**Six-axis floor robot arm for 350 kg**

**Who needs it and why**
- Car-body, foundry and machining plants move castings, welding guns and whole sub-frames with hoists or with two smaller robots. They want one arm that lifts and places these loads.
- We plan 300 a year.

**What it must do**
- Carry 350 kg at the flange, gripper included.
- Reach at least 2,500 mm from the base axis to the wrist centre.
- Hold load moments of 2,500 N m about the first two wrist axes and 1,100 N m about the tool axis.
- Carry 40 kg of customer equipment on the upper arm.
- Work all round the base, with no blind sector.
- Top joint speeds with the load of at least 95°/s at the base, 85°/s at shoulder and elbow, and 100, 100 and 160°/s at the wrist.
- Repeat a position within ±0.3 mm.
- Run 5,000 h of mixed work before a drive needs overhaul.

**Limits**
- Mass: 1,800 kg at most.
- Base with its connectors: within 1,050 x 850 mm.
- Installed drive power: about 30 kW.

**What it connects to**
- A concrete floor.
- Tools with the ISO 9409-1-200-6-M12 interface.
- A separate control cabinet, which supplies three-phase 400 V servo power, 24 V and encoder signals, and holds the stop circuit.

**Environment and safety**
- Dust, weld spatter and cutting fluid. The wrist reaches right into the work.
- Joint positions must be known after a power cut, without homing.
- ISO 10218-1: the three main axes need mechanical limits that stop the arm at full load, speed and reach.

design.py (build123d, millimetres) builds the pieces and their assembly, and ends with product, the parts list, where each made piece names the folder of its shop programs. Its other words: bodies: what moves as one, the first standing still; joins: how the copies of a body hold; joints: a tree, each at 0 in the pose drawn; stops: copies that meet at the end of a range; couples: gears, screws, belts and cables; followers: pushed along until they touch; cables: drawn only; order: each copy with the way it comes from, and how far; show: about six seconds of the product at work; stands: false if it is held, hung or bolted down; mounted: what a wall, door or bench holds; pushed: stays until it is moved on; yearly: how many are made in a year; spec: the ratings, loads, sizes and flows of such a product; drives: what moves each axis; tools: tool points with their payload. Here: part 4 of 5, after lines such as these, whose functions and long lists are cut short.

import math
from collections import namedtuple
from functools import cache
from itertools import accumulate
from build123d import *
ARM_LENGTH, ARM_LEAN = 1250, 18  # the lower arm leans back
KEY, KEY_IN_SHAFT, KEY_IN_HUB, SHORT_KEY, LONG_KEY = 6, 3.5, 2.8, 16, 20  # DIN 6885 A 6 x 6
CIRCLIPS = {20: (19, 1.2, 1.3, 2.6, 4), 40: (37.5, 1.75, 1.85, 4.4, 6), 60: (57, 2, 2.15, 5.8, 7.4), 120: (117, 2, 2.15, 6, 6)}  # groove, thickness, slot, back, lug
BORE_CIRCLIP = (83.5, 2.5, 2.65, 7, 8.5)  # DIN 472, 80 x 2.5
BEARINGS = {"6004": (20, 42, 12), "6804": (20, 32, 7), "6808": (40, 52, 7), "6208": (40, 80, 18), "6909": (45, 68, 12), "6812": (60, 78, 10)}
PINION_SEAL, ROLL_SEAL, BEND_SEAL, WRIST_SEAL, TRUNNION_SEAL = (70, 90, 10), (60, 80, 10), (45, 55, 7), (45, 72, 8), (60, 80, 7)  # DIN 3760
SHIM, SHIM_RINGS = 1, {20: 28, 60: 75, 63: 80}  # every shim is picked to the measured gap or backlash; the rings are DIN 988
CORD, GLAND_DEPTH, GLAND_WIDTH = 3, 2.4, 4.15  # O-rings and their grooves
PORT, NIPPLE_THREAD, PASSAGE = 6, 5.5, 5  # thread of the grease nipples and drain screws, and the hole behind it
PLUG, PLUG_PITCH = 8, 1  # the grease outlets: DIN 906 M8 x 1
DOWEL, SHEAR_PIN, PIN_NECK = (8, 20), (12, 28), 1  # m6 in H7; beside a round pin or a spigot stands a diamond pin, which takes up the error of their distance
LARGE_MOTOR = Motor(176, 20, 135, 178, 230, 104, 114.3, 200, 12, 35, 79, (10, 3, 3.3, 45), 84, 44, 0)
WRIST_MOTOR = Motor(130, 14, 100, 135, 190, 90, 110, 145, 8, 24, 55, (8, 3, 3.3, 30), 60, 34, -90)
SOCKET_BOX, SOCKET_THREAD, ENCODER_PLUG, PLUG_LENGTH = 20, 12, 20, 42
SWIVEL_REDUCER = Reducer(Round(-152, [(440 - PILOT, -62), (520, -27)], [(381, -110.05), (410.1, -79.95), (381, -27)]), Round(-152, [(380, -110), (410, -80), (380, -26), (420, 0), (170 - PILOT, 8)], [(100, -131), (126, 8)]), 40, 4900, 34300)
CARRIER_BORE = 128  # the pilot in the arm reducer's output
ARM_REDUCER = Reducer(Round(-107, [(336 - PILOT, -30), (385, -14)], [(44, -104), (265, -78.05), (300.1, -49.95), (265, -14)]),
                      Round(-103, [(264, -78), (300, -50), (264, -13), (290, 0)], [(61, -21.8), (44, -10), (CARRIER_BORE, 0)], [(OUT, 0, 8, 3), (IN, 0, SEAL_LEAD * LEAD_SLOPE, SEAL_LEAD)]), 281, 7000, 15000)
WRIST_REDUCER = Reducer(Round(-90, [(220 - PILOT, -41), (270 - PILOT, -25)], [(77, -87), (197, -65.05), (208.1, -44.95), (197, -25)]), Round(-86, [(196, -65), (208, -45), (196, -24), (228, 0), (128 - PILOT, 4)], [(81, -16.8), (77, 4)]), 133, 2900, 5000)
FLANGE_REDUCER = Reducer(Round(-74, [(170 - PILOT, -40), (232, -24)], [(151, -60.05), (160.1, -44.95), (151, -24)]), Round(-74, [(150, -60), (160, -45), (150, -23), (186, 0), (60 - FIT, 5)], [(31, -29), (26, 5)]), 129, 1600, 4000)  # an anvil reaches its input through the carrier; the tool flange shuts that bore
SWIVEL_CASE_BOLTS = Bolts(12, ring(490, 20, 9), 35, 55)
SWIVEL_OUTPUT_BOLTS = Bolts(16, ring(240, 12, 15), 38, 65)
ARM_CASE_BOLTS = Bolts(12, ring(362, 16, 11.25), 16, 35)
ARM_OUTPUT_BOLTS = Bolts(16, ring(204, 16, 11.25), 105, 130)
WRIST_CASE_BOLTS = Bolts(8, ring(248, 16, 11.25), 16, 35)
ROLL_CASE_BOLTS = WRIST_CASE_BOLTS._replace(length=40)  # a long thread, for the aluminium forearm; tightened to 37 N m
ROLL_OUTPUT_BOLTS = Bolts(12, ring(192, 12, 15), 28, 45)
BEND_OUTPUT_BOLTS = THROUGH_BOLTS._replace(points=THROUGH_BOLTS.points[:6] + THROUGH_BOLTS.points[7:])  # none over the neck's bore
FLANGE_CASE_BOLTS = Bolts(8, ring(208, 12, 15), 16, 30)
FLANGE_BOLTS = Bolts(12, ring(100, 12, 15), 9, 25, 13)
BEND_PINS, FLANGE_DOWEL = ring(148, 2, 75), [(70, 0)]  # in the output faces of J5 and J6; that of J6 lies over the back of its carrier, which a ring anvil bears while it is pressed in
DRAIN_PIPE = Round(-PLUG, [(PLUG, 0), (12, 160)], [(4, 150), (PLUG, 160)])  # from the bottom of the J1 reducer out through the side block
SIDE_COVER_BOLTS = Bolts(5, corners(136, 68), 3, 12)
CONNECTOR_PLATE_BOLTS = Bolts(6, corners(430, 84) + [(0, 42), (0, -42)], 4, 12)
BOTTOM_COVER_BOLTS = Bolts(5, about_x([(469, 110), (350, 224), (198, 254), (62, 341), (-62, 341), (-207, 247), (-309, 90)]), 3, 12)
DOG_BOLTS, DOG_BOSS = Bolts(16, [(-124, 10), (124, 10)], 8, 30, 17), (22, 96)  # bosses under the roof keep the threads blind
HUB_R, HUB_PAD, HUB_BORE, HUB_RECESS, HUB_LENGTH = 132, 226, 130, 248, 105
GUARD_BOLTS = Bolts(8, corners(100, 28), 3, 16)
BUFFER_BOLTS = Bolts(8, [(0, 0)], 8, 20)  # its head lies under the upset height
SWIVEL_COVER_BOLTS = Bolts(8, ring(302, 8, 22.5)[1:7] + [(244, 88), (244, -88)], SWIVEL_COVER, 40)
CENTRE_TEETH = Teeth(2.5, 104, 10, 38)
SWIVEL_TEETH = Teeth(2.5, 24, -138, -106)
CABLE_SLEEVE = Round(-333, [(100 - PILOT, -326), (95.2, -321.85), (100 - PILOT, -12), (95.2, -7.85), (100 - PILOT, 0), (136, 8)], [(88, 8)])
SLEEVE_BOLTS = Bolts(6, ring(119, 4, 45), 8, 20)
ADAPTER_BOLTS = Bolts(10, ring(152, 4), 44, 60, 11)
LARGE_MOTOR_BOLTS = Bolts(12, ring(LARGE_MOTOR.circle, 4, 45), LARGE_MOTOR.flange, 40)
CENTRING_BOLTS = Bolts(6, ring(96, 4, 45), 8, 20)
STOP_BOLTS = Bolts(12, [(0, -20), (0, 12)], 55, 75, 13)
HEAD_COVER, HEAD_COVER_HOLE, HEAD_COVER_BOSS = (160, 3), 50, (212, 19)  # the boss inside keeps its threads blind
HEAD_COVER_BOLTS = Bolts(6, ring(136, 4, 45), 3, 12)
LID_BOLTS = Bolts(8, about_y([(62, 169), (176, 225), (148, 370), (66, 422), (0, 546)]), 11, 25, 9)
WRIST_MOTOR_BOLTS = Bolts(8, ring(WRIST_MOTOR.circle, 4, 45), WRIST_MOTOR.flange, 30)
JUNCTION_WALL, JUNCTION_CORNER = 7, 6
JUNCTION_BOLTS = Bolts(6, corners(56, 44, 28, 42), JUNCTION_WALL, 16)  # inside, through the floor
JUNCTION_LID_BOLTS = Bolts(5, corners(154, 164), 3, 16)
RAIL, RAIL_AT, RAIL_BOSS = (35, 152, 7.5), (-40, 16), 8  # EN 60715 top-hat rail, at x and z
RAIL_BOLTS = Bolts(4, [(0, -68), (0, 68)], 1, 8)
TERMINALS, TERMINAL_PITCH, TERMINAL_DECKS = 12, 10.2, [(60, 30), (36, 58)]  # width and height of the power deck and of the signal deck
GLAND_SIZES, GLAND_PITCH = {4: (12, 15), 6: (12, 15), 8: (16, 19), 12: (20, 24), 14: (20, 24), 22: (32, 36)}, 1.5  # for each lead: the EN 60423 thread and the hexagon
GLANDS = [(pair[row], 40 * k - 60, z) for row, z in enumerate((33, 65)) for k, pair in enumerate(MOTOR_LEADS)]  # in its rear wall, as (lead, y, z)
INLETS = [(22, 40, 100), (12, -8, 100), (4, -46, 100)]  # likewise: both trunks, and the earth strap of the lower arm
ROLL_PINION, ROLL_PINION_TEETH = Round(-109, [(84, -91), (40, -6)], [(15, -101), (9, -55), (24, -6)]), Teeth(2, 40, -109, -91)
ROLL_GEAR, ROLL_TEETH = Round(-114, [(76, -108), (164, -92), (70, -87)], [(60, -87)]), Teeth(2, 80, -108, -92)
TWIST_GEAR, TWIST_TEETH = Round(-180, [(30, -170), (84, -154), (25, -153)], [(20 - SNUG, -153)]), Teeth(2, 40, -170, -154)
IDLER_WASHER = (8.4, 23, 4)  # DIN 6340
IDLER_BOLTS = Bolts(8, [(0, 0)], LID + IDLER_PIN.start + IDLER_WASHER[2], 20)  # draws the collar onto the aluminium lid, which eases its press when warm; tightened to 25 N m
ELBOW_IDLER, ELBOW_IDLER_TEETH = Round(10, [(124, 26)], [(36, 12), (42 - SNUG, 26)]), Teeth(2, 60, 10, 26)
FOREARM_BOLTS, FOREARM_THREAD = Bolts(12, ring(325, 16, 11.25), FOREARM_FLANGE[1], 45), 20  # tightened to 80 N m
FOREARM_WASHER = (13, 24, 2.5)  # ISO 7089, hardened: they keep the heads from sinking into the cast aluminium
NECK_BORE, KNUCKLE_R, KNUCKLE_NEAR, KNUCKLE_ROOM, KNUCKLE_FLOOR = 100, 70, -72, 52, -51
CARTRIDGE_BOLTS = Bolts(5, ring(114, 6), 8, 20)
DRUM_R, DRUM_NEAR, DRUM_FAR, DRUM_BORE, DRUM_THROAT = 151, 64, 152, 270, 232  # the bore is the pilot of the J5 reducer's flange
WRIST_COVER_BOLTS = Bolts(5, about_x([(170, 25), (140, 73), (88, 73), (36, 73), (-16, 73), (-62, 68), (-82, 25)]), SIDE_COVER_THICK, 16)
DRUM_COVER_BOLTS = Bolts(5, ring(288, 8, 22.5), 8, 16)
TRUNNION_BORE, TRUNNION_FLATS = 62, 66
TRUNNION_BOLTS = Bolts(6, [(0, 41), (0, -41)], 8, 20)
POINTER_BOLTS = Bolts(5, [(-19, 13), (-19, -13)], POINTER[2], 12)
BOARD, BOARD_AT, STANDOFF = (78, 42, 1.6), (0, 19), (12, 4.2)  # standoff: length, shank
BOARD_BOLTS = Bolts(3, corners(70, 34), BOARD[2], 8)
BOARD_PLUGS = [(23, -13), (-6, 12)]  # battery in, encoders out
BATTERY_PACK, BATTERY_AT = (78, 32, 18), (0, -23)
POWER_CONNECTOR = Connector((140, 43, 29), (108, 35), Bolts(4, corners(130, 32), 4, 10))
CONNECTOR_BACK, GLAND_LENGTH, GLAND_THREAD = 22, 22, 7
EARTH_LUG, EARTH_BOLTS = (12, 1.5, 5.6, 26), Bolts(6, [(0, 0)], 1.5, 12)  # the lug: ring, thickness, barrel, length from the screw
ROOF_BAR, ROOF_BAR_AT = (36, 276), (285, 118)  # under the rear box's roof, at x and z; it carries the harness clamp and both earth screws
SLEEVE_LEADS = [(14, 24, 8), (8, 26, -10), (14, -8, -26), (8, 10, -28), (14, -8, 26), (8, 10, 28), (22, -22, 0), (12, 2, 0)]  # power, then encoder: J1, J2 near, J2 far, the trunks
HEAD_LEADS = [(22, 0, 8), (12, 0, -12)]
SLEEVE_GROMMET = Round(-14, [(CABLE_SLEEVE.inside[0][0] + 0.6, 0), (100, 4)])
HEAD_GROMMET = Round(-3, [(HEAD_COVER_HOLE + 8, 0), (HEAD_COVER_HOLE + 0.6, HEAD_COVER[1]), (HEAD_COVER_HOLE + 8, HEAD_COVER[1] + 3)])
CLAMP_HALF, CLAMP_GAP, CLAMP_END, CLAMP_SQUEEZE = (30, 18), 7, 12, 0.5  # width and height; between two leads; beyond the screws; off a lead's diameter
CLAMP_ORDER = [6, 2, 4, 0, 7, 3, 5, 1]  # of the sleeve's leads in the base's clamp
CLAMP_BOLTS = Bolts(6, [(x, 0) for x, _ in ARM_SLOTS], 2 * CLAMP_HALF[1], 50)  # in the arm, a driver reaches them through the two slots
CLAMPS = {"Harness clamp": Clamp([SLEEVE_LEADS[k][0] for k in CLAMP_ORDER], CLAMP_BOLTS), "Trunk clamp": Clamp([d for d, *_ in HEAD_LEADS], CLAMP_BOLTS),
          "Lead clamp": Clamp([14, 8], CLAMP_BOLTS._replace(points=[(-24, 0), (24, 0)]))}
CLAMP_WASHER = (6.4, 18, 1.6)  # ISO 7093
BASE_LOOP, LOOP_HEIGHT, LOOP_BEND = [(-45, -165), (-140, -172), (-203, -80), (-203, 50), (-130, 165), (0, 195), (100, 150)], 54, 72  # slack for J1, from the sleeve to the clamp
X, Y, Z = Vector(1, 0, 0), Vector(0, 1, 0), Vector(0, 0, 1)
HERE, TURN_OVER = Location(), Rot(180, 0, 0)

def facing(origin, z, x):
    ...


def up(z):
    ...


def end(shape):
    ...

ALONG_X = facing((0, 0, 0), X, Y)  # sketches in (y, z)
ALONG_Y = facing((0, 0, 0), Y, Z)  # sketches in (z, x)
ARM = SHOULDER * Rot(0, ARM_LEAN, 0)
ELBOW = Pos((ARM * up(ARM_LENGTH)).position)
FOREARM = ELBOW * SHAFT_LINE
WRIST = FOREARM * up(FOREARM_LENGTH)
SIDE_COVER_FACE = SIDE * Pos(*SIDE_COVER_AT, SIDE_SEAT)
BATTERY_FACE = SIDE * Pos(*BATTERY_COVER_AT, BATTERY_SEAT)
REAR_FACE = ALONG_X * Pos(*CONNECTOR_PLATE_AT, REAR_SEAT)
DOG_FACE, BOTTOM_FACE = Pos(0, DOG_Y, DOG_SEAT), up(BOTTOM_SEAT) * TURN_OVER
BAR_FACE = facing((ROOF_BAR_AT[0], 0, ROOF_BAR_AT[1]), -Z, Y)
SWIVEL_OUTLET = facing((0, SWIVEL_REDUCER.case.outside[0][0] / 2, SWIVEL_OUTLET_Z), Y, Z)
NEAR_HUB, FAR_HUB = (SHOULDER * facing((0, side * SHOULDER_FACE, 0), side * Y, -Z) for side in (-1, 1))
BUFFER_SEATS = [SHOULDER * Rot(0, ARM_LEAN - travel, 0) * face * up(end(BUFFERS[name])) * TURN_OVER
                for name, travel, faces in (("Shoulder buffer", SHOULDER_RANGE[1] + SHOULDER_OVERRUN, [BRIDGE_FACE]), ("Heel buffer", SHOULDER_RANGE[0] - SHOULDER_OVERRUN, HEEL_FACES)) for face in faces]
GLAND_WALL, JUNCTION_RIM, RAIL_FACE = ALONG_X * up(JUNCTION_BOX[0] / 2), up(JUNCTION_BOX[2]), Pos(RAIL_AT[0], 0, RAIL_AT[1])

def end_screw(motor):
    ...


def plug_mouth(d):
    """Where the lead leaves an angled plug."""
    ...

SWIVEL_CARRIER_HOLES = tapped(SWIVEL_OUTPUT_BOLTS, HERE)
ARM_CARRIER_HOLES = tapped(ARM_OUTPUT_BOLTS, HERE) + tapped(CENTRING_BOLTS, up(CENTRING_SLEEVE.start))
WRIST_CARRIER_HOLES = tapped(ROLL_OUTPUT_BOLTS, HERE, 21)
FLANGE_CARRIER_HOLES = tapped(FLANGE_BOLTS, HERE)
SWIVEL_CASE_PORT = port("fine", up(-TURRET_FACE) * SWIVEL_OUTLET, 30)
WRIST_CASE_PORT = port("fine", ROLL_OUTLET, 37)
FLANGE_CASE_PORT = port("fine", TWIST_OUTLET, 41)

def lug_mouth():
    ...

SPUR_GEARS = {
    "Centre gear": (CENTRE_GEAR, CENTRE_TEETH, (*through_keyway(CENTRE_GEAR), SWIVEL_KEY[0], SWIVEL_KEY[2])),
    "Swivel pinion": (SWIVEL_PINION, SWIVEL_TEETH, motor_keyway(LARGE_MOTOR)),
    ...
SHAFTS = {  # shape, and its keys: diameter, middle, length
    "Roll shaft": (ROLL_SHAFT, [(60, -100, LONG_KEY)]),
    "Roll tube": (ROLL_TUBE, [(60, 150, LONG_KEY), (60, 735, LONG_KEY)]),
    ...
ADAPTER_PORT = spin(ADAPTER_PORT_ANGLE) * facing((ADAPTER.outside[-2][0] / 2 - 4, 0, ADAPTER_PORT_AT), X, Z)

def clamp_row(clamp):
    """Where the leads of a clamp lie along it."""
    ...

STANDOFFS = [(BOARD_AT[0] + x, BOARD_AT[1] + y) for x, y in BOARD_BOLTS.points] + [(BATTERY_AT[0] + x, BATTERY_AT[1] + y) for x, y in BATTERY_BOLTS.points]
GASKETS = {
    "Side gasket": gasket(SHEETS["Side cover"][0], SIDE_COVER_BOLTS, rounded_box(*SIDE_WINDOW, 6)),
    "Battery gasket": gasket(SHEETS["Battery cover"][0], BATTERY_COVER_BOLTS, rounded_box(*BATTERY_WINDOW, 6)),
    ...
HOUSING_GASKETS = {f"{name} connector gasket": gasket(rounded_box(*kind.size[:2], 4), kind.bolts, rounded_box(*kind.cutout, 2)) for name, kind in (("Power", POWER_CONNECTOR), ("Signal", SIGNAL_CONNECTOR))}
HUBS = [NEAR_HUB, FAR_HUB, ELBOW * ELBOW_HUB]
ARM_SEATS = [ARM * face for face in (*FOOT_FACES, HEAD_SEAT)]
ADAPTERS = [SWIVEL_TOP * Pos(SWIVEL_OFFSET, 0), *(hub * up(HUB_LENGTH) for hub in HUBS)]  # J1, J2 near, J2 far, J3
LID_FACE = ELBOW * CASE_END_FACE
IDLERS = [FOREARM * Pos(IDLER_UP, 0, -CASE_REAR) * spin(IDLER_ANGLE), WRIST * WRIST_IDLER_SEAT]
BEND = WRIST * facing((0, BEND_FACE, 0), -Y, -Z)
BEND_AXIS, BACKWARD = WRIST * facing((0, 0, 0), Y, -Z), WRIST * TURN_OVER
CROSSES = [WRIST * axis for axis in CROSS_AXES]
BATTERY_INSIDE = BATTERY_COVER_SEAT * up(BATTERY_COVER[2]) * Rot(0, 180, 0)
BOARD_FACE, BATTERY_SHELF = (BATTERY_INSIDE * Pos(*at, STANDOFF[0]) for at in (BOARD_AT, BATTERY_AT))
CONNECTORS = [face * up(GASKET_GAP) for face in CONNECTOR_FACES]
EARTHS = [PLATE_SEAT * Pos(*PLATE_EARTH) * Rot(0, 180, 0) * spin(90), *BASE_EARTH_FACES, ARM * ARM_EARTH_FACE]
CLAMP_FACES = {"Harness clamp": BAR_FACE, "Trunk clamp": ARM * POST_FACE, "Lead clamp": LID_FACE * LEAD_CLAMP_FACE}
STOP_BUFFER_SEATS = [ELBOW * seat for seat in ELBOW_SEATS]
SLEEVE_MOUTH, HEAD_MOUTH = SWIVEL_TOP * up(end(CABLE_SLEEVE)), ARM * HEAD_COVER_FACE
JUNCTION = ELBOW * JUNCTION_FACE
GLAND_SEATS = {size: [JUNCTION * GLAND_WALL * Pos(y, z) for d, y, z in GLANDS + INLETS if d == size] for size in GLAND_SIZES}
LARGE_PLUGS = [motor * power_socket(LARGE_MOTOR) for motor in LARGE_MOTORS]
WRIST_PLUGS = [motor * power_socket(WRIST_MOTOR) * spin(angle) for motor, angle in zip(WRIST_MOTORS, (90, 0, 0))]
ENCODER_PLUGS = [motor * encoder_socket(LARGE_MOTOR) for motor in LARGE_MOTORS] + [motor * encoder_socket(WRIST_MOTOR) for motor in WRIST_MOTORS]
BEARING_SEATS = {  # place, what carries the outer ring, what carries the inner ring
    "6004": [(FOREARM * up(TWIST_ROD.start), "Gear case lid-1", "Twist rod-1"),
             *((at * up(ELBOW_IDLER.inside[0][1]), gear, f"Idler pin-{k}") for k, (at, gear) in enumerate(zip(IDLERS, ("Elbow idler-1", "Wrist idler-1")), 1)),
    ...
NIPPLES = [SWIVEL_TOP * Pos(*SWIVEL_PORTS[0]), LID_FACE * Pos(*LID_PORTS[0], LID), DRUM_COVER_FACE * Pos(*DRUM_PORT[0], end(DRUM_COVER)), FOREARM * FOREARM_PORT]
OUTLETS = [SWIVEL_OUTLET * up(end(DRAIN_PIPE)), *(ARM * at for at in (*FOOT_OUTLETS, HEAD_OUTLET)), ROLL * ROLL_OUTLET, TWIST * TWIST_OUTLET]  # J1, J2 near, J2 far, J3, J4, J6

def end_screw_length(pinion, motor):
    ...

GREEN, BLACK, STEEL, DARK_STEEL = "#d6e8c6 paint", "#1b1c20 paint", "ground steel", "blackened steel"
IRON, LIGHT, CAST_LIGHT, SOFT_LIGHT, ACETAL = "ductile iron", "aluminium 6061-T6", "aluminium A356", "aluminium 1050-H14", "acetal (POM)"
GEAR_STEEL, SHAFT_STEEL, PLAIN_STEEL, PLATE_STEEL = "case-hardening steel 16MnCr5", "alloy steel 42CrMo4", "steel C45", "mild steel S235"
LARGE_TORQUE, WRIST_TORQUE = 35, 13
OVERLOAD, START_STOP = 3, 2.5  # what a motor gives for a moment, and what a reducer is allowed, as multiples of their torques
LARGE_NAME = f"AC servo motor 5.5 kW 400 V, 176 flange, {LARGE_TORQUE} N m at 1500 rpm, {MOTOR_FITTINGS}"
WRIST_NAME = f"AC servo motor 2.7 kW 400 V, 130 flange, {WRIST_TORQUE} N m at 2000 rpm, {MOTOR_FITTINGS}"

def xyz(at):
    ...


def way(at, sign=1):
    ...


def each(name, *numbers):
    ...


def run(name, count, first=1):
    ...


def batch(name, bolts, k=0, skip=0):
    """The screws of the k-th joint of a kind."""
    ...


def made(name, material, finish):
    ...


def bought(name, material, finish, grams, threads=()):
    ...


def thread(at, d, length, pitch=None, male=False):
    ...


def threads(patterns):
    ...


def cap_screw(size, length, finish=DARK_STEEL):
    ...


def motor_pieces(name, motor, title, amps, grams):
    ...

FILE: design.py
def reducer_pieces(name, reducer, finish, grams, holes, outlet=()):
    title = f"cycloidal reducer {reducer.ratio}:1, {START_STOP * reducer.torque:.0f} N m allowed, {reducer.torque} N m mean over its life, with lip seals and angular-contact main bearings for {reducer.tilting} N m"
    return {f"{name} reducer case": bought(title, "steel", finish, grams[0], threads(outlet)), f"{name} reducer output": bought(title, "steel", DARK_STEEL, grams[1], threads(holes)),
            f"{name} reducer input": bought(title, "steel", STEEL, grams[2])}


def bearing_pieces(number, grams):
    title = "deep groove ball bearing {}, {} x {} x {}".format(number, *BEARINGS[number]) + ", sealed on both sides" * number.startswith("68")
    return {f"Bearing {number} outer ring": bought(title, "bearing steel", STEEL, round(0.65 * grams)), f"Bearing {number} inner ring": bought(title, "bearing steel", STEEL, round(0.35 * grams))}


# All screws are of class 12.9 and go in with thread locker, which also seals the threads that reach into a grease room.
# The flat joints of the grease rooms get liquid gasket. The earth lugs lie on bare metal, and their screws go in dry. None of these films is drawn
SCREWS = {"Base cover screw": SIDE_COVER_BOLTS, "Board screw": BOARD_BOLTS, "Connector plate screw": CONNECTOR_PLATE_BOLTS, "Connector screw": POWER_CONNECTOR.bolts, "Dog guide screw": DOG_BOLTS,
          "Swivel output screw": SWIVEL_OUTPUT_BOLTS, "Swivel cover screw": SWIVEL_COVER_BOLTS, "Sleeve screw": SLEEVE_BOLTS, "Adapter screw": ADAPTER_BOLTS, "Large motor screw": LARGE_MOTOR_BOLTS,
          "Arm case screw": ARM_CASE_BOLTS, "Guard screw": GUARD_BOLTS, "Stop block screw": STOP_BOLTS, "Head cover screw": HEAD_COVER_BOLTS, "Junction box screw": JUNCTION_BOLTS,
          "Lid screw": LID_BOLTS, "Wrist motor screw": WRIST_MOTOR_BOLTS, "Bend output screw": BEND_OUTPUT_BOLTS, "Trunnion screw": TRUNNION_BOLTS, "Tool flange screw": FLANGE_BOLTS, "Pointer screw": POINTER_BOLTS,
          "Earth screw": EARTH_BOLTS, "Clamp screw": CLAMP_BOLTS, "Cartridge screw": CARTRIDGE_BOLTS, "Centring sleeve screw": CENTRING_BOLTS, "Buffer screw": BUFFER_BOLTS,
          "Rail screw": RAIL_BOLTS, "Junction lid screw": JUNCTION_LID_BOLTS, "Idler screw": IDLER_BOLTS}
PAINTED_SCREWS = {"Swivel case screw": SWIVEL_CASE_BOLTS, "Arm output screw": ARM_OUTPUT_BOLTS, "Forearm screw": FOREARM_BOLTS, "Roll case screw": ROLL_CASE_BOLTS, "Wrist case screw": WRIST_CASE_BOLTS,
                  "Roll output screw": ROLL_OUTPUT_BOLTS, "Wrist cover screw": WRIST_COVER_BOLTS, "Flange case screw": FLANGE_CASE_BOLTS}
END_SCREWS = {"Swivel pinion": LARGE_MOTOR, "Input gear": LARGE_MOTOR, "Roll pinion": WRIST_MOTOR, "Bend pinion": WRIST_MOTOR, "Twist pinion": WRIST_MOTOR}
MADE = [(["Base", "Turret", "Lower arm", "Elbow housing", "Wrist body", "Tilt housing"], IRON, GREEN), (["Forearm"], CAST_LIGHT, GREEN), (["Junction box"], CAST_LIGHT, BLACK),
        (["Motor adapter", "Gear case lid", "Drum cover", "Wrist cover"], LIGHT, GREEN), (["Centring sleeve"], LIGHT, "aluminium"), (["Shoulder buffer", "Heel buffer"], SOFT_LIGHT, BLACK), (["Stop buffer"], SOFT_LIGHT, GREEN),
        (["Swivel cover", "Bottom cover", "Connector plate", "Head cover"], PLATE_STEEL, GREEN), (["Side cover", "Battery cover", "Guard plate", "Guard hood", "Pointer", "Junction lid"], PLATE_STEEL, BLACK),
        (["Stop dog", "Dog guide", "Tool flange", "Cable sleeve"], PLAIN_STEEL, DARK_STEEL), (["Cartridge"], PLAIN_STEEL, "bright steel"), (["Stop block"], SHAFT_STEEL, DARK_STEEL), ([*SHAFTS, "Idler pin", "Trunnion"], SHAFT_STEEL, "bright steel"),
        ([*SPUR_GEARS, "Large bevel gear", "Small bevel gear"], GEAR_STEEL, STEEL), (["Shoulder shim", "Cartridge shim"], PLATE_STEEL, DARK_STEEL),
        (GASKETS, "rubber NBR", "black rubber"), (CLAMPS, ACETAL, "black plastic"), (["Backup board"], "FR4", "green plastic")]
PIECES = {
    **{key: entry for names, material, finish in MADE for name in names for key, entry in made(name, material, finish).items()},
    **motor_pieces("Large", LARGE_MOTOR, LARGE_NAME, 70, (15000, 5500, 700, 6300)),
    **motor_pieces("Wrist", WRIST_MOTOR, WRIST_NAME, 40, (7000, 2600, 500, 2400)),
    **reducer_pieces("Swivel", SWIVEL_REDUCER, GREEN, (58000, 82000, 7500), SWIVEL_CARRIER_HOLES, SWIVEL_CASE_PORT),
    **reducer_pieces("Arm", ARM_REDUCER, DARK_STEEL, (27000, 45000, 1700), ARM_CARRIER_HOLES),
    **reducer_pieces("Wrist", WRIST_REDUCER, GREEN, (7500, 17000, 1300), WRIST_CARRIER_HOLES, WRIST_CASE_PORT),
    **reducer_pieces("Flange", FLANGE_REDUCER, GREEN, (4800, 10500, 300), FLANGE_CARRIER_HOLES, FLANGE_CASE_PORT),
    **{key: entry for number, grams in (("6004", 69), ("6804", 18), ("6808", 33), ("6909", 132), ("6208", 370), ("6812", 105)) for key, entry in bearing_pieces(number, grams).items()},
    **{name: cap_screw(bolts.size, bolts.length) for name, bolts in SCREWS.items()},
    **{name: cap_screw(bolts.size, bolts.length, GREEN) for name, bolts in PAINTED_SCREWS.items()},
    **{f"{name} screw": cap_screw(end_screw(motor), end_screw_length(SPUR_GEARS[name][0], motor)) for name, motor in END_SCREWS.items()},
    **{f"Circlip {d}": {**bought(f"shaft circlip {'DIN 471' if d < 100 else 'light series'} {d} x {sizes[1]}, groove {sizes[0]} x {sizes[2]}", "spring steel", DARK_STEEL, round(d * sizes[1] * sizes[3] / 50, 1)), "flexible": True} for d, sizes in CIRCLIPS.items()},
    "Bore circlip": {**bought("bore circlip DIN 472 80 x {1}, groove {0} x {2}".format(*BORE_CIRCLIP), "spring steel", DARK_STEEL, 24.4), "flexible": True},
    "Drain screw": cap_screw(PORT, 8),
    "Long key": bought(f"parallel key DIN6885 A 6 x 6 x {LONG_KEY}, steel C45", "steel C45", "bright steel", 5.3),

    "Short key": bought(f"parallel key DIN6885 A 6 x 6 x {SHORT_KEY}, steel C45", "steel C45", "bright steel", 4.1),
    **{name: {"bought": "ISO2338 {}x{}".format(*DOWEL)} for name in ("Lid dowel", "Cover dowel")},
    **{name: bought("hardened diamond locating pin {} x {}, steel, round shank m6, head g6".format(*size), "steel", STEEL, grams) for name, size, grams in (("Diamond pin", DOWEL, 6.6), ("Diamond shear pin", SHEAR_PIN, 21))},
    **{f"Shim ring {d}": bought(f"shim ring {d} x {outside} x {SHIM}, steel, DIN 988", "steel", "bright steel", round((outside ** 2 - d ** 2) / 162, 1)) for d, outside in SHIM_RINGS.items()},
    "Dog buffer": bought("polyurethane tube 64 x 43.5 x 70, 90 Shore A", "polyurethane rubber", "black rubber", 145),
    "Standoff": {"bought": f"STANDOFF M3x{STANDOFF[0]}"},
    "Pinion seal": bought("rotary shaft seal {} x {} x {}, type A, fkm".format(*PINION_SEAL), "rubber FKM", "black rubber", 45),
    "Wrist seal": bought("rotary shaft seal {} x {} x {}, type A, fkm".format(*WRIST_SEAL), "rubber FKM", "black rubber", 35),
    "Trunnion seal": bought("rotary shaft seal {} x {} x {}, type AS with dust lip, fkm".format(*TRUNNION_SEAL), "rubber FKM", "black rubber", 30),
    "Roll seal": bought("rotary shaft seal {} x {} x {}, type A, fkm".format(*ROLL_SEAL), "rubber FKM", "black rubber", 40),
    "Bend seal": bought("rotary shaft seal {} x {} x {}, type A, fkm".format(*BEND_SEAL), "rubber FKM", "black rubber", 10),
    **{name: bought(f"O-ring {bore - 6} x {CORD}, NBR 70", "rubber NBR", "black rubber", round(bore / 36, 1)) for name, bore in (("Sleeve O-ring", 100), ("Hub O-ring", HUB_BORE), ("Carrier O-ring", CARRIER_BORE), ("Drum O-ring", DRUM_BORE), ("Cartridge O-ring", NECK_BORE), ("Trunnion O-ring", TRUNNION_BORE))},
    "Grommet": bought(f"split rubber grommet for two leads, {HEAD_COVER_HOLE} mm hole, {HEAD_COVER[1]} mm panel, NBR", "rubber NBR", "black rubber", 21),
    "Sleeve grommet": bought(f"split rubber grommet for eight leads, {CABLE_SLEEVE.inside[0][0]} mm bore, NBR", "rubber NBR", "black rubber", 115),
    "Sleeve liner": bought(f"rubber edge bush for a tube of {CABLE_SLEEVE.inside[0][0]} mm bore, NBR", "rubber NBR", "black rubber", 38),
    "Earth lug": bought("bare ring terminal 6 mm2, M6, for the earth wire", "copper, tinned", "tin", 4),
    "Clamp washer": bought("large plain washer ISO 7093, {} x {} x {}".format(*CLAMP_WASHER), "zinc steel", "zinc steel", 2.8),
    "Forearm washer": bought("hardened plain washer ISO 7089, 300 HV, {} x {} x {}".format(*FOREARM_WASHER), "steel", GREEN, 6.3),
    "Idler washer": bought("hardened heavy washer DIN 6340, {} x {} x {}".format(*IDLER_WASHER), "steel", DARK_STEEL, 11.3),
    "Earth nut": {"bought": f"ISO4032 M{EARTH_BOLTS.size}"},
    "Angled nipple": bought("grease nipple M6, DIN 71412 B, 45 degrees", "zinc steel", "zinc steel", 6.1, [thread(up(-NIPPLE_THREAD), PORT, NIPPLE_THREAD, male=True)]),
    "Grease nipple": bought("grease nipple M6, DIN 71412 A, straight", "zinc steel", "zinc steel", 3.1, [thread(up(-NIPPLE_THREAD), PORT, NIPPLE_THREAD, male=True)]),
    "Outlet plug": bought("taper screw plug DIN906 M8x1, steel, hexagon socket 4", "steel", "zinc steel", 2.6, [thread(up(-PLUG), PLUG, PLUG, PLUG_PITCH, True)]),
    "Drain pipe": bought(f"grease extension pipe M8x1, male and female, {end(DRAIN_PIPE)} long", "zinc steel", "zinc steel", 120,
                         [thread(up(-PLUG), PLUG, PLUG, PLUG_PITCH, True), thread(up(end(DRAIN_PIPE)), PLUG, -10, PLUG_PITCH)]),
    "Encoder plug": bought("straight encoder plug M16, keyed, 10 poles, shielded", "zinc", BLACK, 40, [thread(HERE, ENCODER_PLUG - 4, 8, 1)]),
    "Power connector": bought("heavy-duty bulkhead connector size 24B, six modules, 12 poles and earth, 1000 V 70 A, with grip frame", "aluminium", "grey paint", 520),
    "Signal connector": bought("heavy-duty bulkhead connector size 16B, 72 poles, 250 V 10 A, with grip frame", "aluminium", "grey paint", 380),
    **{name: bought(f"flange gasket for a size {size} housing, NBR", "rubber NBR", "black rubber", 5) for name, size in zip(HOUSING_GASKETS, ("24B", "16B"))},
    "Terminal strip": bought("multi-deck terminal strip on a 35 mm DIN rail, twelve terminals 800 V 76 A, with signal decks and earth terminals on the rail", "plastic", "grey plastic", 520),
    **{f"Cable gland {d}": bought(f"cable gland M{size} x {GLAND_PITCH}, IP68, with strain relief, for a lead of {d} mm", "PA6", "black plastic", round(size ** 2 / 40), [thread(up(-GLAND_THREAD), size, GLAND_THREAD, GLAND_PITCH, True)])
       for d, (size, _) in GLAND_SIZES.items()},
    "Battery pack": bought("lithium battery pack 3.6 V 3.6 Ah, three ER14250 cells, with fuse, lead and plug", "plastic", "blue plastic", 45),
}


def motor_parts(name, k):
    return [f"{name} motor {part}-{k}" for part in ("stator", "brake", "encoder")]


def motor_copies(name, k):
    """All that stays put with a motor: its parts, plugs and screws."""
    return [*motor_parts(name, k), f"{name} power plug-{k}", f"Encoder plug-{k + 4 * (name == 'Wrist')}", *run(f"{name} motor screw", 4, 4 * k - 3)]


def adapter_copies(k):
    return [*each("Motor adapter", k), *each("Pinion seal", k), *each("Hub O-ring", k), *each("Angled nipple", k), *batch("Adapter screw", ADAPTER_BOLTS, k - 1), *motor_copies("Large", k)]


def hub_copies(k):
    return [f"Arm reducer output-{k}", f"Centring sleeve-{k}", *batch("Centring sleeve screw", CENTRING_BOLTS, k - 1), f"Hub O-ring-{4 + k}", f"Carrier O-ring-{k}", *batch("Arm output screw", ARM_OUTPUT_BOLTS, k - 1), *adapter_copies(k + 1)]


def rotor_copies(name, k, pinion, j=1):
    return [f"{name} motor rotor-{k}", f"{pinion}-{j}", f"{pinion} screw-{j}"]


def cross_copies(k):
    return [f"Cross shaft-{k}", f"Cross gear-{k}", f"Small bevel gear-{k + 1}", f"Shim ring 20-{k}", *run("Short key", 2, 2 * k), *run("Circlip 20", 2, 3 + 2 * k)]


def on_clamp(name, kind):
    return batch(f"Clamp {kind}", CLAMP_BOLTS, list(CLAMP_FACES).index(name))


def clamp_copies(name):
    return [*run(name, 2), *on_clamp(name, "washer"), *on_clamp(name, "screw")]


GLAND_COPIES = {d: run(f"Cable gland {d}", len(places)) for d, places in GLAND_SEATS.items()}
COVER_PINS, LID_PINS, SHEAR_PINS = ["Cover dowel-1", "Diamond pin-1"], ["Lid dowel-1", "Diamond pin-2"], run("Diamond shear pin", len(BEND_PINS))
TURRET_BUFFERS = ["Shoulder buffer-1", *run("Heel buffer", 2)]
BODIES = {
    "base": ["Base-1"],
    "stop dog": ["Stop dog-1", "Dog buffer-1"],
    "turret": ["Turret-1", "Swivel reducer output-1", *batch("Swivel output screw", SWIVEL_OUTPUT_BOLTS), "Swivel cover-1", *batch("Swivel cover screw", SWIVEL_COVER_BOLTS), "Cable sleeve-1",
               *run("Sleeve O-ring", 2), *batch("Sleeve screw", SLEEVE_BOLTS), "Sleeve grommet-1", "Grease nipple-1", "Drain screw-1", *adapter_copies(1), *hub_copies(1), *hub_copies(2),
               "Sleeve liner-1", *COVER_PINS, *TURRET_BUFFERS, *run("Buffer screw", 3), "Shoulder shim-1", "Guard plate-1", "Guard hood-1", *batch("Guard screw", GUARD_BOLTS)],
    "lower arm": ["Lower arm-1", *run("Arm reducer case", 3), *run("Arm case screw", 3 * len(ARM_CASE_BOLTS.points)), "Stop block-1", *batch("Stop block screw", STOP_BOLTS),
                  "Head cover-1", "Grommet-1", *batch("Head cover screw", HEAD_COVER_BOLTS), *run("Outlet plug", 3, 2), *clamp_copies("Trunk clamp"), "Earth lug-4", "Earth screw-4"],
    "upper arm": ["Elbow housing-1", *hub_copies(3), "Junction box-1", *batch("Junction box screw", JUNCTION_BOLTS), "Gear case lid-1", *LID_PINS, *batch("Lid screw", LID_BOLTS), *run("Stop buffer", 2), *run("Buffer screw", 2, 4),
                  "Terminal strip-1", *batch("Rail screw", RAIL_BOLTS), *sum(GLAND_COPIES.values(), []), "Junction gasket-1", "Junction lid-1", *batch("Junction lid screw", JUNCTION_LID_BOLTS),
                  *(copy for k in (1, 2, 3) for copy in motor_copies("Wrist", k)), "Idler pin-1", "Idler washer-1", "Idler screw-1", "Circlip 20-1", "Grease nipple-2", "Drain screw-2", *clamp_copies("Lead clamp"),
                  "Forearm-1", *batch("Forearm washer", FOREARM_BOLTS), *batch("Forearm screw", FOREARM_BOLTS), "Roll seal-1", "Grease nipple-4", "Outlet plug-5", "Wrist reducer case-1", *batch("Roll case screw", ROLL_CASE_BOLTS)],
    "wrist": ["Wrist body-1", *run("Wrist reducer output", 2), *batch("Roll output screw", ROLL_OUTPUT_BOLTS), *batch("Bend output screw", BEND_OUTPUT_BOLTS), *SHEAR_PINS,
              "Cartridge-1", "Cartridge shim-1", "Cartridge O-ring-1", *batch("Cartridge screw", CARTRIDGE_BOLTS), "Shim ring 63-1", "Bore circlip-1", "Wrist seal-1", "Trunnion seal-1"],
    "hand": ["Tilt housing-1", "Wrist reducer case-2", *batch("Wrist case screw", WRIST_CASE_BOLTS), *run("Trunnion", 2), *run("Trunnion O-ring", 2), *run("Trunnion screw", 4), "Idler pin-2", "Circlip 20-2",
             "Wrist cover-1", "Drum cover-1", "Drum O-ring-1", *run("Wrist cover screw", len(WRIST_COVER_BOLTS.points + DRUM_COVER_BOLTS.points)), "Grease nipple-3", *each("Drain screw", 3, 4),
             "Flange reducer case-1", *batch("Flange case screw", FLANGE_CASE_BOLTS), "Outlet plug-6", "Pointer-1", *batch("Pointer screw", POINTER_BOLTS)],
    "flange": ["Tool flange-1", "Flange reducer output-1", "Diamond pin-3", *batch("Tool flange screw", FLANGE_BOLTS)],
    "J1 input": ["Centre gear-1", "Swivel reducer input-1", "Circlip 120-1"],
    "J1 rotor": rotor_copies("Large", 1, "Swivel pinion"),
    **{name: [*rotor_copies("Large", k + 1, "Input gear", k), f"Arm reducer input-{k}"] for k, name in enumerate(("J2 near rotor", "J2 far rotor", "J3 rotor"), 1)},
    "J4 rotor": rotor_copies("Wrist", 1, "Roll pinion"),
    "J5 rotor": rotor_copies("Wrist", 2, "Bend pinion"),
    "J6 rotor": rotor_copies("Wrist", 3, "Twist pinion"),
    "J4 shaft": ["Roll shaft-1", "Roll tube-1", "Bend seal-1", "Roll gear-1", *run("Circlip 60", 2), *run("Long key", 3), "Wrist reducer input-1"],
    "J5 shaft": ["Bend shaft-1", "Bend tube-1", "Bend gear-1", "Large bevel gear-1", *each("Long key", 4, 5), *run("Circlip 40", 2)],
    "J5 input": ["Bend stub-1", "Large bevel gear-2", *each("Long key", 7, 8), "Circlip 40-3", "Shim ring 60-1", "Wrist reducer input-2"],
    "J6 elbow idler": ["Elbow idler-1"],
    "J6 shaft": ["Twist shaft-1", "Twist rod-1", "Twist gear-1", "Small bevel gear-1", "Long key-6", "Short key-1", "Circlip 20-3"],
    "J6 first cross shaft": cross_copies(1),
    "J6 wrist idler": ["Wrist idler-1"],
    "J6 second cross shaft": cross_copies(2),
    "J6 input": ["Flange reducer input-1", "Small bevel gear-4", "Shim ring 20-3", "Short key-6", "Circlip 20-4"],
}
RING_SEATS = [(f"Bearing {number} {side} ring-{k}", holder) for number, places in BEARING_SEATS.items() for k, (_, *holders) in enumerate(places, 1) for side, holder in zip(("outer", "inner"), holders)]
for ring_copy, holder in RING_SEATS:
    next(copies for copies in BODIES.values() if holder in copies).append(ring_copy)
SLIDING_RINGS = ["Bearing 6004 outer ring-1", "Bearing 6909 inner ring-1", "Bearing 6812 inner ring-2"]  # they float along their seats, so that the lid, the bend shaft and the trunnion slide home
PRESS_FITS = [
    *(pair for pair in RING_SEATS if pair[0] not in SLIDING_RINGS), ("Idler pin-1", "Gear case lid-1"), ("Idler pin-2", "Tilt housing-1"), ("Bend stub-1", "Wrist reducer input-2"),
    ("Twist gear-1", "Twist rod-1"), ("Small bevel gear-1", "Twist shaft-1"), ("Small bevel gear-4", "Flange reducer input-1"),
    *((gear, f"Cross shaft-{k}") for k in (1, 2) for gear in (f"Cross gear-{k}", f"Small bevel gear-{k + 1}")),
    ("Wrist seal-1", "Cartridge-1"), ("Roll seal-1", "Forearm-1"), ("Bend seal-1", "Roll tube-1"), ("Trunnion seal-1", "Wrist body-1"), *((f"Pinion seal-{k}", f"Motor adapter-{k}") for k in (1, 2, 3, 4)),
    *(pair for k in (1, 2, 3) for pair in ((f"Centring sleeve-{k}", f"Arm reducer output-{k}"), (f"Motor adapter-{k + 1}", f"Centring sleeve-{k}"))),
    ("Sleeve grommet-1", "Cable sleeve-1"), ("Sleeve liner-1", "Cable sleeve-1"), ("Grommet-1", "Head cover-1"), ("Dog buffer-1", "Stop dog-1"), ("Diamond pin-3", "Flange reducer output-1"),
    *((copy, holder) for copies, holder in ((LID_PINS, "Elbow housing-1"), (COVER_PINS, "Turret-1"), (SHEAR_PINS, "Wrist reducer output-2")) for copy in copies),
    *((standoff, "Battery cover-1") for standoff in run("Standoff", len(STANDOFFS)))]


def hinge(name, on, moves, at, sign=1, travel=None):
    return {"name": name, "type": "hinge", "on": on, "moves": moves, "at": xyz(at), "axis": way(at, sign), **({"range": travel} if travel else {})}


def spindle(name, on, at, sign=1):
    return hinge(name, on, name, at, sign)


def geared(follows, drive, ratio, follower, driver, **more):
    return {"follows": follows, "drive": drive, "ratio": ratio, "between": [follower, driver], **more}


def drive(joint, name, ks, gearing, ratio, efficiency, speed, **more):
    """ks: the motors that share the joint's load; the first leads. The amplifiers hold the peak to what the reducers are allowed, and trip on the motors' heat alone."""
    motors, reducers = round(len(ks) * {"Large": LARGE_TORQUE, "Wrist": WRIST_TORQUE}[name] * ratio * efficiency, -1), len(ks) * gearing.torque
    rated, peak = min(motors, reducers), min(OVERLOAD * motors, START_STOP * reducers)
    return {"joint": joint, "by": [f"{name} motor {part}-{ks[0]}" for part in ("stator", "rotor")], "rated": rated, "peak": peak, "speed": speed, "brake": True, **more}


SWIVEL_STAGE, SIDE_STAGE, IDLER_STAGE = CENTRE_TEETH.count / SWIVEL_TEETH.count, ROLL_TEETH.count / ROLL_PINION_TEETH.count, TWIST_TEETH.count / ELBOW_IDLER_TEETH.count
SWIVEL_RATIO, ARM_RATIO, BEND_RATIO = (unit.ratio - 1 for unit in (SWIVEL_REDUCER, ARM_REDUCER, WRIST_REDUCER))  # their inputs turn in the link that holds the carrier


# ---- cables
def lead(d, start, points, finish_at):
    """From one (body, terminal) through (body, point, way)s to another; a terminal's z points along its cable, and a point without a way is passed smoothly."""
    stops = [(start[0], start[1].position, Plane(start[1]).z_dir), *points, (finish_at[0], finish_at[1].position, -Plane(finish_at[1]).z_dir)]
    ways = [(b[1] - a[1]).normalized() + (c[1] - b[1]).normalized() if b[2] is None else b[2] for a, b, c in zip([None] + stops, stops, stops[1:] + [None])]
    return {"d": d, "finish": "black rubber", "through": [[body, [round(v, 1) for v in p], [round(v, 3) for v in w.normalized()]] for (body, p, _), w in zip(stops, ways)]}


def on(body, at, *points):
    return [(body, (at * Pos(*p)).position, None) for p in points]


def gripped(body, at, grommet, x, y):
    return [(body, (at * Pos(x, y, z)).position, Plane(at).z_dir) for z in (grommet.start, end(grommet))]


def clamped(body, name, k, sign):
    """Through the k-th notch of a clamp, along or against the clamp's y."""
    at = CLAMP_FACES[name] * Pos(clamp_row(CLAMPS[name])[k], 0, CLAMP_HALF[1])
    return [(body, (at * Pos(0, side * sign * CLAMP_HALF[0] / 2)).position, Plane(at).y_dir * sign) for side in (-1, 1)]


def pin(connector, x, y=0):
    return "base", CONNECTORS[connector] * Pos(x, y, -CONNECTOR_BACK) * TURN_OVER


def harness(k, points, finish_at):
    """The k-th lead, from its pins through the clamp, three quarters round the base in a loose loop, and up the J1 sleeve."""
    d, x, y = SLEEVE_LEADS[k]
    low, clamp = LOOP_HEIGHT - 0.7 * y, clamped("base", "Harness clamp", CLAMP_ORDER.index(k), -1)
    way_in = [Vector(0, -LOOP_BEND), *map(Vector, BASE_LOOP), Vector(ROOF_BAR_AT[0], 0)]
    loop = [("base", b + Z.cross(c - a).normalized() * x + Z * low, (a - c).normalized()) for a, b, c in zip(way_in, way_in[1:], way_in[2:])]
    rise = [("base", Vector(x, y - LOOP_BEND, low), Y), ("base", Vector(x, y, low + LOOP_BEND), Z)]
    return lead(d, pin(*PINS[k]), clamp + loop[::-1] + rise + gripped("turret", SLEEVE_MOUTH, SLEEVE_GROMMET, x, y) + points, finish_at)


def boxed(y, z):
    """The terminal of a lead in the junction box, and its way from there out through its gland."""
    decks = [width for width, height in TERMINAL_DECKS if z < RAIL_AT[1] + height]
    terminal = facing((RAIL_AT[0] + decks[0] / 2, y, z), X, Y) if decks else RAIL_FACE * facing((12, y, TERMINAL_DECKS[-1][1]), 2 * X + Z, Y)
    return ("upper arm", JUNCTION * terminal), [("upper arm", (JUNCTION * GLAND_WALL * Pos(y, z, out)).position, X) for out in (-2 * JUNCTION_WALL, GLAND_LENGTH)]


def inlet(k, points):
    terminal, way_out = boxed(*INLETS[k][1:])
    return points + [(body, point, -along) for body, point, along in way_out[::-1]], terminal


def trunk(k):
    """Power or signals, over the J2 buffer to that axis, and up the inside of the arm to the junction box."""
    x, y = SLEEVE_LEADS[6 + k][1], -HEAD_LEADS[k][2]
    points = (on("turret", HERE, (x - 30, y, 570), (x - 130, y, 648), (-290, y, 676)) + on("lower arm", ARM, (y, y - 6, 50)) + clamped("lower arm", "Trunk clamp", k, 1)
              + on("lower arm", ARM, (y, 0, 700), (y, 110, 920), (y, 166, 1060), (y, 170, 1160), (y, 204, 1226))
              + gripped("lower arm", HEAD_MOUTH, HEAD_GROMMET, *HEAD_LEADS[k][1:]) + on("upper arm", ELBOW, *TRUNK_LOOPS[k]))
    return harness(6 + k, *inlet(k, points))


TRUNK_LOOPS = [[(18, 366, 30), (92, 396, 100), (176, 372, 176), (204, 326, 258), (162, 296, 314)], [(40, 358, 18), (122, 384, 80), (212, 366, 170), (236, 326, 284), (176, 296, 360)]]  # they take up the turn of J3
PINS = [(1, 30), (2, 22), (1, -30), (2, -6), (1, 0), (2, 8), (0, 0), (2, -22)]  # each lead's connector, and its place along that
POWER_ENDS = [at * plug_mouth(LARGE_MOTOR.plug) for at in LARGE_PLUGS] + [at * plug_mouth(WRIST_MOTOR.plug) for at in WRIST_PLUGS]
ENCODER_ENDS = [at * up(PLUG_LENGTH) for at in ENCODER_PLUGS]
LUG_ENDS = [at * lug_mouth() for at in EARTHS]


def shoulder_leads(k, side):
    return [harness(2 * k, on("turret", HERE, (-45, 55 * side, 520), (-135, 135 * side, 505), (-225, 170 * side, 500), (-305, 180 * side, 502), (-356, 228 * side, 514), (-372, 290 * side, 535)), ("turret", POWER_ENDS[k])),
            harness(2 * k + 1, on("turret", HERE, (-25, 65 * side, 535), (-120, 145 * side, 490), (-215, 175 * side, 474), (-295, 182 * side, 476), (-336, 222 * side, 484), (-345, 300 * side, 495),
                                  (-375, 420 * side, 515), (-398, 505 * side, 570)), ("turret", ENCODER_ENDS[k]))]


def elbow_lead(k, finish_at, *points, more=()):
    terminal, way_out = boxed(*GLANDS[k][1:])
    return lead(GLANDS[k][0], terminal, [*way_out, *on("upper arm", ELBOW, *points), *more], ("upper arm", finish_at))


def past_clamp(k, *points):
    return clamped("upper arm", "Lead clamp", k, 1) + on("upper arm", ELBOW, *points)


BOARD_TERMINALS = [BOARD_FACE * Pos(x, y, BOARD[2]) for x, y in BOARD_PLUGS]
CABLES = [
    harness(0, on("turret", HERE, (25, 45, 530), (70, 135, 540), (210, 150, 490), (320, 90, 450), (334, 22, 480)), ("turret", POWER_ENDS[0])),
    harness(1, on("turret", HERE, (28, 8, 560), (48, 84, 610), (130, 120, 650), (230, 108, 684), (284, 62, 700), (289, 20, 704)), ("turret", ENCODER_ENDS[0])),
    *shoulder_leads(1, -1), *shoulder_leads(2, 1), trunk(0), trunk(1),
    elbow_lead(3, POWER_ENDS[3], (168, 226, 262), (220, 180, 210), (219, 90, 206), (218, -30, 206), more=past_clamp(0, (215, -224, 148), (212, -214, 30), (171, -186, -98), (128, -176, -156), (34, -150, -175))),
    elbow_lead(7, ENCODER_ENDS[3], (172, 250, 274), (222, 190, 226), (219, 90, 222), (218, -30, 222), more=past_clamp(1, (226, -232, 156), (214, -236, 30), (160, -244, -110), (84, -286, -186), (16, -334, -164))),
    elbow_lead(1, POWER_ENDS[4], (190, 210, 392), (262, 120, 394), (298, 20, 380), (304, -6, 300), (304, -4, 209)),
    elbow_lead(5, ENCODER_ENDS[4], (230, 234, 386), (392, 170, 360), (416, 20, 280), (376, -170, 240), (362, -238, 280)),
    elbow_lead(2, POWER_ENDS[5]),
    elbow_lead(6, ENCODER_ENDS[5], (174, 266, 342), (250, 280, 280), (320, 198, 214), (354, 132, 194)),
    elbow_lead(0, POWER_ENDS[6], (162, 180, 452)),
    elbow_lead(4, ENCODER_ENDS[6], (240, 230, 414), (350, 130, 385), (362, 35, 358)),
    lead(3, ("base", BATTERY_SHELF * Pos(20, 0, BATTERY_PACK[2])), on("base", BATTERY_SHELF, (21, 12, 36)), ("base", BOARD_TERMINALS[0])),
    lead(5, ("base", BOARD_TERMINALS[1]), on("base", HERE, (420, -150, 130), (415, 0, 134), (418, 150, 126), (444, 186, 106)), pin(2, 33)),
    lead(6, pin(0, 44, -8), on("base", HERE, (436, -70, 76), (425, 20, 72), (436, 108, 76)), pin(2, -22, -11)),
    lead(6, pin(1, 46, -6), on("base", HERE, (440, 85, 92)), pin(2, -35, -4)),
    lead(4, pin(0, 44, 12), on("base", HERE, (400, -108, 120)), ("base", LUG_ENDS[1])),
    lead(4, pin(1, 40, 12), on("base", HERE, (400, 84, 120)), ("base", LUG_ENDS[2])),
    lead(4, pin(1, 48, 8), on("base", HERE, (456, 62, 110), (458, 80, 121), (476, 86, 122)), ("base", LUG_ENDS[0])),
    lead(4, ("lower arm", LUG_ENDS[3]), *inlet(2, on("lower arm", ARM * up(ARM_LENGTH), (-98, 304, 14), (-62, 340, -8), (-22, 384, 12))
                                               + on("upper arm", ELBOW, (84, 420, 100), (214, 388, 186), (250, 330, 310), (184, 296, 398)))),
]


# ---- order of assembly
def put(copies, at=None, travel=60, sign=1):
    return {"put": [copies] if isinstance(copies, str) else copies, **({"from": way(at, sign), "travel": travel} if at else {})}


def put_key(k, name="Long key", at=FOREARM):
    return put(f"{name}-{k}", at * ALONG_X, 12)


def bearing(number, k):
    return [f"Bearing {number} outer ring-{k}", f"Bearing {number} inner ring-{k}"]


def reducer(name, k=1):
    return [f"{name} reducer {part}-{k}" for part in ("case", "output", "input")]


def group(name, steps, at, travel, sign=1):
    return [{"group": name, "steps": steps}, put(f"@{name}", at, travel, sign)]


def fit_motor(name, k, pinion, j, at, travel):
    plug, signal = (LARGE_PLUGS, ENCODER_PLUGS[k - 1]) if name == "Large" else (WRIST_PLUGS, ENCODER_PLUGS[k + 3])
    steps = [put([*motor_parts(name, k), f"{name} motor rotor-{k}"]), put(f"{pinion}-{j}", at, 90, -1), put(f"{pinion} screw-{j}", at, 170, -1)]
    return [*group(f"{name} motor {k}", steps, at, travel), put(run(f"{name} motor screw", 4, 4 * k - 3), at, 230), put(f"{name} power plug-{k}", plug[k - 1], 16), put(motor_copies(name, k)[4], signal, 12)]


def fit_drive(k, pinion, j):
    at = ADAPTERS[k - 1]
    steps = [put(f"Motor adapter-{k}"), put(f"Pinion seal-{k}", at, 50), put(f"Hub O-ring-{k}", at, 20, -1), put(f"Angled nipple-{k}", at * ADAPTER_PORT, 20)]
    return [*group(f"adapter {k}", steps, at, 60), put(batch("Adapter screw", ADAPTER_BOLTS, k - 1), at, 80), *fit_motor("Large", k, pinion, j, at, 230)]


def fit_hub(k):
    at = HUBS[k - 1]
    steps = [put(f"Centring sleeve-{k}"), put(f"Hub O-ring-{4 + k}", at, 30, -1), put(f"Carrier O-ring-{k}", at, 20, -1)]
    return [*group(f"centring sleeve {k}", steps, at, 190), put(batch("Centring sleeve screw", CENTRING_BOLTS, k - 1), at, 200), put(batch("Arm output screw", ARM_OUTPUT_BOLTS, k - 1), at, 200), *fit_drive(k + 1, "Input gear", k)]


def fit_idler(k, gear):
    at = IDLERS[k - 1]
    return [put(f"Idler pin-{k}", at, 70), *group(f"idler {k}", [put(gear), put(bearing("6004", k + 1), at, 30)], at, 50), put(f"Circlip 20-{k}", at, 30)]


def fit_trunnion(k):
    at = CROSSES[k - 1]
    steps = [put(f"Trunnion-{k}"), put(f"Trunnion O-ring-{k}", at, 45, -1), put(bearing("6004", 2 + 2 * k), at, 20, -1), put(bearing("6004", 3 + 2 * k), at, 20), put(f"Cross shaft-{k}", at, 90, -1), put(f"Shim ring 20-{k}", at, 30, -1),
             put_key(2 * k, "Short key", at), put_key(2 * k + 1, "Short key", at), put(f"Small bevel gear-{k + 1}", at, 30, -1), put(f"Circlip 20-{3 + 2 * k}", at, 15, -1),
             put(f"Cross gear-{k}", at, 30), put(f"Circlip 20-{4 + 2 * k}", at, 15)]
    return [*group(f"trunnion {k}", steps, at, 130), put(run("Trunnion screw", 2, 2 * k - 1), at, 60)]


def fit_buffers(copies, faces, first_screw):
    return [step for k, (copy, face) in enumerate(zip(copies, faces), first_screw) for step in (put(copy, face, 20), put(f"Buffer screw-{k}", face, 100))]


def fit_clamp(name, travel):
    return [put(copies, CLAMP_FACES[name], travel) for copies in (f"{name}-1", f"{name}-2", on_clamp(name, "washer"), on_clamp(name, "screw"))]


SIDE_SCREWS, FAR_SIDE = len(WRIST_COVER_BOLTS.points), WRIST * ALONG_Y
THROUGH_FOOT = [way(ARM * ALONG_X, 40), way(ARM, -480)]  # past the bridge
BASE_STEPS = [
    *group("base", [put("Base-1"), *fit_clamp("Harness clamp", 150), put(each("Earth lug", 2, 3), BAR_FACE, 150), put(each("Earth screw", 2, 3), BAR_FACE, 150),
                    put("Bottom gasket-1", BOTTOM_FACE, 30), put("Bottom cover-1", BOTTOM_FACE, 30), put(batch("Base cover screw", BOTTOM_COVER_BOLTS, 0, 8), BOTTOM_FACE, 30)], None, 0),
    put(reducer("Swivel"), HERE, 150), put(batch("Swivel case screw", SWIVEL_CASE_BOLTS), HERE, 70), put("Drain pipe-1", SWIVEL_OUTLET, 180), put("Outlet plug-1", SWIVEL_OUTLET, 15),
    put("Stop dog-1", HERE, 30), put("Dog guide-1", HERE, 100), put(batch("Dog guide screw", DOG_BOLTS), HERE, 50), put("Dog buffer-1", HERE, 80),
    *group("turret", [put("Turret-1"), *fit_buffers(TURRET_BUFFERS, BUFFER_SEATS, 1), put(COVER_PINS, HERE, 20)], HERE, 220),
    put(batch("Swivel output screw", SWIVEL_OUTPUT_BOLTS), HERE, 200), put("Centre gear-1", HERE, 100), put("Circlip 120-1", HERE, 50),
    put("Swivel cover-1", HERE, 200), put(batch("Swivel cover screw", SWIVEL_COVER_BOLTS), HERE, 60),
    *group("cable sleeve", [put("Cable sleeve-1"), put("Sleeve O-ring-2", HERE, 340, -1), put("Sleeve O-ring-1", HERE, 20, -1), put("Sleeve liner-1", HERE, 30, -1)], HERE, 350),
    put([*batch("Sleeve screw", SLEEVE_BOLTS), "Grease nipple-1", "Drain screw-1"], HERE, 40), put("Sleeve grommet-1", HERE, 30), *fit_drive(1, "Swivel pinion", 1)]

ARM_STEPS = [
    put("Lower arm-1"), *({"put": [copy], "path": THROUGH_FOOT} for copy in run("Trunk clamp", 2) + on_clamp("Trunk clamp", "washer")), put(on_clamp("Trunk clamp", "screw"), NEAR_HUB, 170),
    *({"put": [f"Outlet plug-{k}"], "path": [way(OUTLETS[k - 1], 20), way(ARM, -130)]} for k in (2, 3)), put("Outlet plug-4", OUTLETS[3], 15),
    *(step for k, at in enumerate(ARM_SEATS) for step in (put(reducer("Arm", k + 1), at, 100), put(batch("Arm case screw", ARM_CASE_BOLTS, k), at, 50))),
    put("Stop block-1", ARM_SEATS[2], 100), put(batch("Stop block screw", STOP_BOLTS), ARM_SEATS[2], 100), put("Earth lug-4", FAR_HUB, 20), put("Earth screw-4", FAR_HUB, 20),
    *group("head cover", [put("Head cover-1"), put("Grommet-1", FAR_HUB, 15)], FAR_HUB, 30), put(batch("Head cover screw", HEAD_COVER_BOLTS), FAR_HUB, 30)]
ELBOW_STEPS = [
    put("Elbow housing-1"), *fit_buffers(run("Stop buffer", 2), STOP_BUFFER_SEATS, 4), put(bearing("6812", 1), LID_FACE, 120), put("Roll shaft-1", FOREARM, 320), {"put": ["Long key-1"], "path": [[0, 0, 12], [130, 0, 0]]},
    put("Roll gear-1", LID_FACE, 110), put("Circlip 60-1", LID_FACE, 80), put("Forearm-1", FOREARM, 60), put(batch("Forearm washer", FOREARM_BOLTS), FOREARM, 20), put(batch("Forearm screw", FOREARM_BOLTS), FOREARM, 60),
    *group("roll tube", [put("Roll tube-1"), put("Bend seal-1", FOREARM, 20), put_key(2)], FOREARM, 650), put("Roll seal-1", FOREARM, 100), put("Circlip 60-2", FOREARM, 70), {"put": ["Long key-3"], "path": [[0, 0, 12], [-60, 0, 0]]},
    put(reducer("Wrist", 1), FOREARM, 100), put(batch("Roll case screw", ROLL_CASE_BOLTS), FOREARM, 50), put("Grease nipple-4", NIPPLES[3], 15), put("Outlet plug-5", OUTLETS[4], 15),
    *group("bend tube", [put("Bend tube-1"), put(bearing("6808", 1), LID_FACE, 50), put_key(4), put("Bend gear-1", LID_FACE, 40), put("Circlip 40-1", LID_FACE, 15),
                         *group("twist rod", [put("Twist rod-1"), put(bearing("6804", 1), LID_FACE, 60), put_key(6), put("Twist gear-1", LID_FACE, 50), put(bearing("6004", 1), LID_FACE, 20)], LID_FACE, 650),
                         put(bearing("6804", 3), FOREARM, 70)], LID_FACE, 670),
    put(LID_PINS, LID_FACE, 20), *group("lid", [put("Gear case lid-1"), *fit_idler(1, "Elbow idler-1"), put("Idler washer-1", LID_FACE, 20), put("Idler screw-1", LID_FACE, 30),
                                                put(["Grease nipple-2", "Drain screw-2"], LID_FACE, 20)], LID_FACE, 50),
    put(batch("Lid screw", LID_BOLTS), LID_FACE, 40), *fit_clamp("Lead clamp", 60),
    *group("junction box", [put("Junction box-1"), *(put(GLAND_COPIES[d], LID_FACE, 20) for d in sorted(GLAND_COPIES, reverse=True)), put("Terminal strip-1", JUNCTION, 130), put(batch("Rail screw", RAIL_BOLTS), JUNCTION, 130)], JUNCTION, 30),
    put(batch("Junction box screw", JUNCTION_BOLTS), JUNCTION, 150)]
WRIST_STEPS = [
    put("Wrist body-1"),
    *group("cartridge", [put("Cartridge-1"), put(bearing("6208", 1), FOREARM, 40), put("Shim ring 63-1", FOREARM, 20), put("Bore circlip-1", FOREARM, 20),
                         put(bearing("6909", 1), BACKWARD, 30), put("Cartridge shim-1", FOREARM, 220), put("Cartridge O-ring-1", FOREARM, 220),
                         put("Bend shaft-1", BACKWARD, 270), put("Wrist seal-1", BACKWARD, 390), put_key(5), put("Twist shaft-1", FOREARM, 630), put(bearing("6804", 2), FOREARM, 40), put_key(1, "Short key"),
                         put("Large bevel gear-1", FOREARM, 60), put("Circlip 40-2", FOREARM, 40), put("Small bevel gear-1", FOREARM, 30), put("Circlip 20-3", FOREARM, 15)], BACKWARD, 290),
    put(batch("Cartridge screw", CARTRIDGE_BOLTS), BACKWARD, 40), put(bearing("6812", 2), CROSSES[0], 30), put("Trunnion seal-1", CROSSES[0], 20)]
ROLL_SCREW_STEPS = [  # from above and below, into the waist of the neck
    {"put": [f"Roll output screw-{k}" for k, (x, _) in enumerate(ROLL_OUTPUT_BOLTS.points, 1) if side * x > 0], "path": [[-ROLL_OUTPUT_BOLTS.length - 5, 0, 0], [0, 0, 160 * side]]} for side in (1, -1)]
HAND_STEPS = [
    put("Tilt housing-1", FOREARM, 300), *fit_trunnion(1),
    *group("bend stub", [put("Bend stub-1"), put("Shim ring 60-1", FAR_SIDE, 70), put_key(7, at=BEND_AXIS), put_key(8, at=BEND_AXIS), put("Large bevel gear-2", BEND, 40), put("Circlip 40-3", BEND, 15),
                         put(reducer("Wrist", 2), FAR_SIDE, 90), put(SHEAR_PINS, BEND, 30)], FAR_SIDE, 140),
    put(batch("Wrist case screw", WRIST_CASE_BOLTS) + batch("Bend output screw", BEND_OUTPUT_BOLTS), FAR_SIDE, 130),
    *group("drum cover", [put("Drum cover-1"), put("Drum O-ring-1", BEND, 15), put("Grease nipple-3", FAR_SIDE, 15)], FAR_SIDE, 30), put(batch("Wrist cover screw", DRUM_COVER_BOLTS, 0, SIDE_SCREWS), FAR_SIDE, 30),
    *group("flange reducer", [put(reducer("Flange")), put("Shim ring 20-3", BACKWARD, 30), put_key(6, "Short key"), put("Small bevel gear-4", BACKWARD, 30), put("Circlip 20-4", BACKWARD, 15),
                              put("Diamond pin-3", FOREARM, 20)], FOREARM, 80),
    put(batch("Flange case screw", FLANGE_CASE_BOLTS), FOREARM, 50), put("Outlet plug-6", OUTLETS[5], 15), *fit_trunnion(2), *fit_idler(2, "Wrist idler-1"),
    put("Wrist cover-1", CROSSES[0], 30), put([*batch("Wrist cover screw", WRIST_COVER_BOLTS), *each("Drain screw", 3, 4)], CROSSES[0], 30),
    put("Tool flange-1", FOREARM, 30), put(batch("Tool flange screw", FLANGE_BOLTS), FOREARM, 50), put("Pointer-1", HERE, 20), put(batch("Pointer screw", POINTER_BOLTS), HERE, 20)]
COVER_STEPS = [
    put("Junction gasket-1", JUNCTION, 20), put("Junction lid-1", JUNCTION, 20), put(batch("Junction lid screw", JUNCTION_LID_BOLTS), JUNCTION, 30),
    *group("guard", [put("Guard plate-1"), put("Guard hood-1", NEAR_HUB, 20)], HERE, 250), put(batch("Guard screw", GUARD_BOLTS), FAR_HUB, 30),
    put("Plate gasket-1", REAR_FACE, 20), put(["Battery gasket-1", "Side gasket-1"], BATTERY_FACE, 20),
    *group("connector plate", [put("Connector plate-1"), put([*run("Power connector gasket", 2), "Signal connector gasket-1"], REAR_FACE, 20), put([*run("Power connector", 2), "Signal connector-1"], REAR_FACE, 40),
                               put(run("Connector screw", 12), REAR_FACE, 40), put("Earth lug-1", EARTHS[0], 20), put("Earth screw-1", EARTHS[0], 20), put("Earth nut-1", REAR_FACE, 20)], REAR_FACE, 50),
    put(batch("Connector plate screw", CONNECTOR_PLATE_BOLTS), REAR_FACE, 30),
    *group("battery cover", [put("Battery cover-1"), put(run("Standoff", len(STANDOFFS)), BATTERY_FACE, 20), put(["Backup board-1", "Battery pack-1"], BATTERY_INSIDE, 30),
                             put(run("Board screw", len(STANDOFFS)), BATTERY_INSIDE, 30)], BATTERY_FACE, 70),
    put("Side cover-1", SIDE_COVER_FACE, 30), put(run("Base cover screw", 8), SIDE_COVER_FACE, 30)]

product = {
    "name": "Six-axis heavy payload robot arm, 350 kg",
    "yearly": 300,
    "pieces": PIECES,
    "bodies": BODIES,
    "joins": [*([*pair, "press"] for pair in PRESS_FITS), ["Guard hood-1", "Guard plate-1", "weld"]],
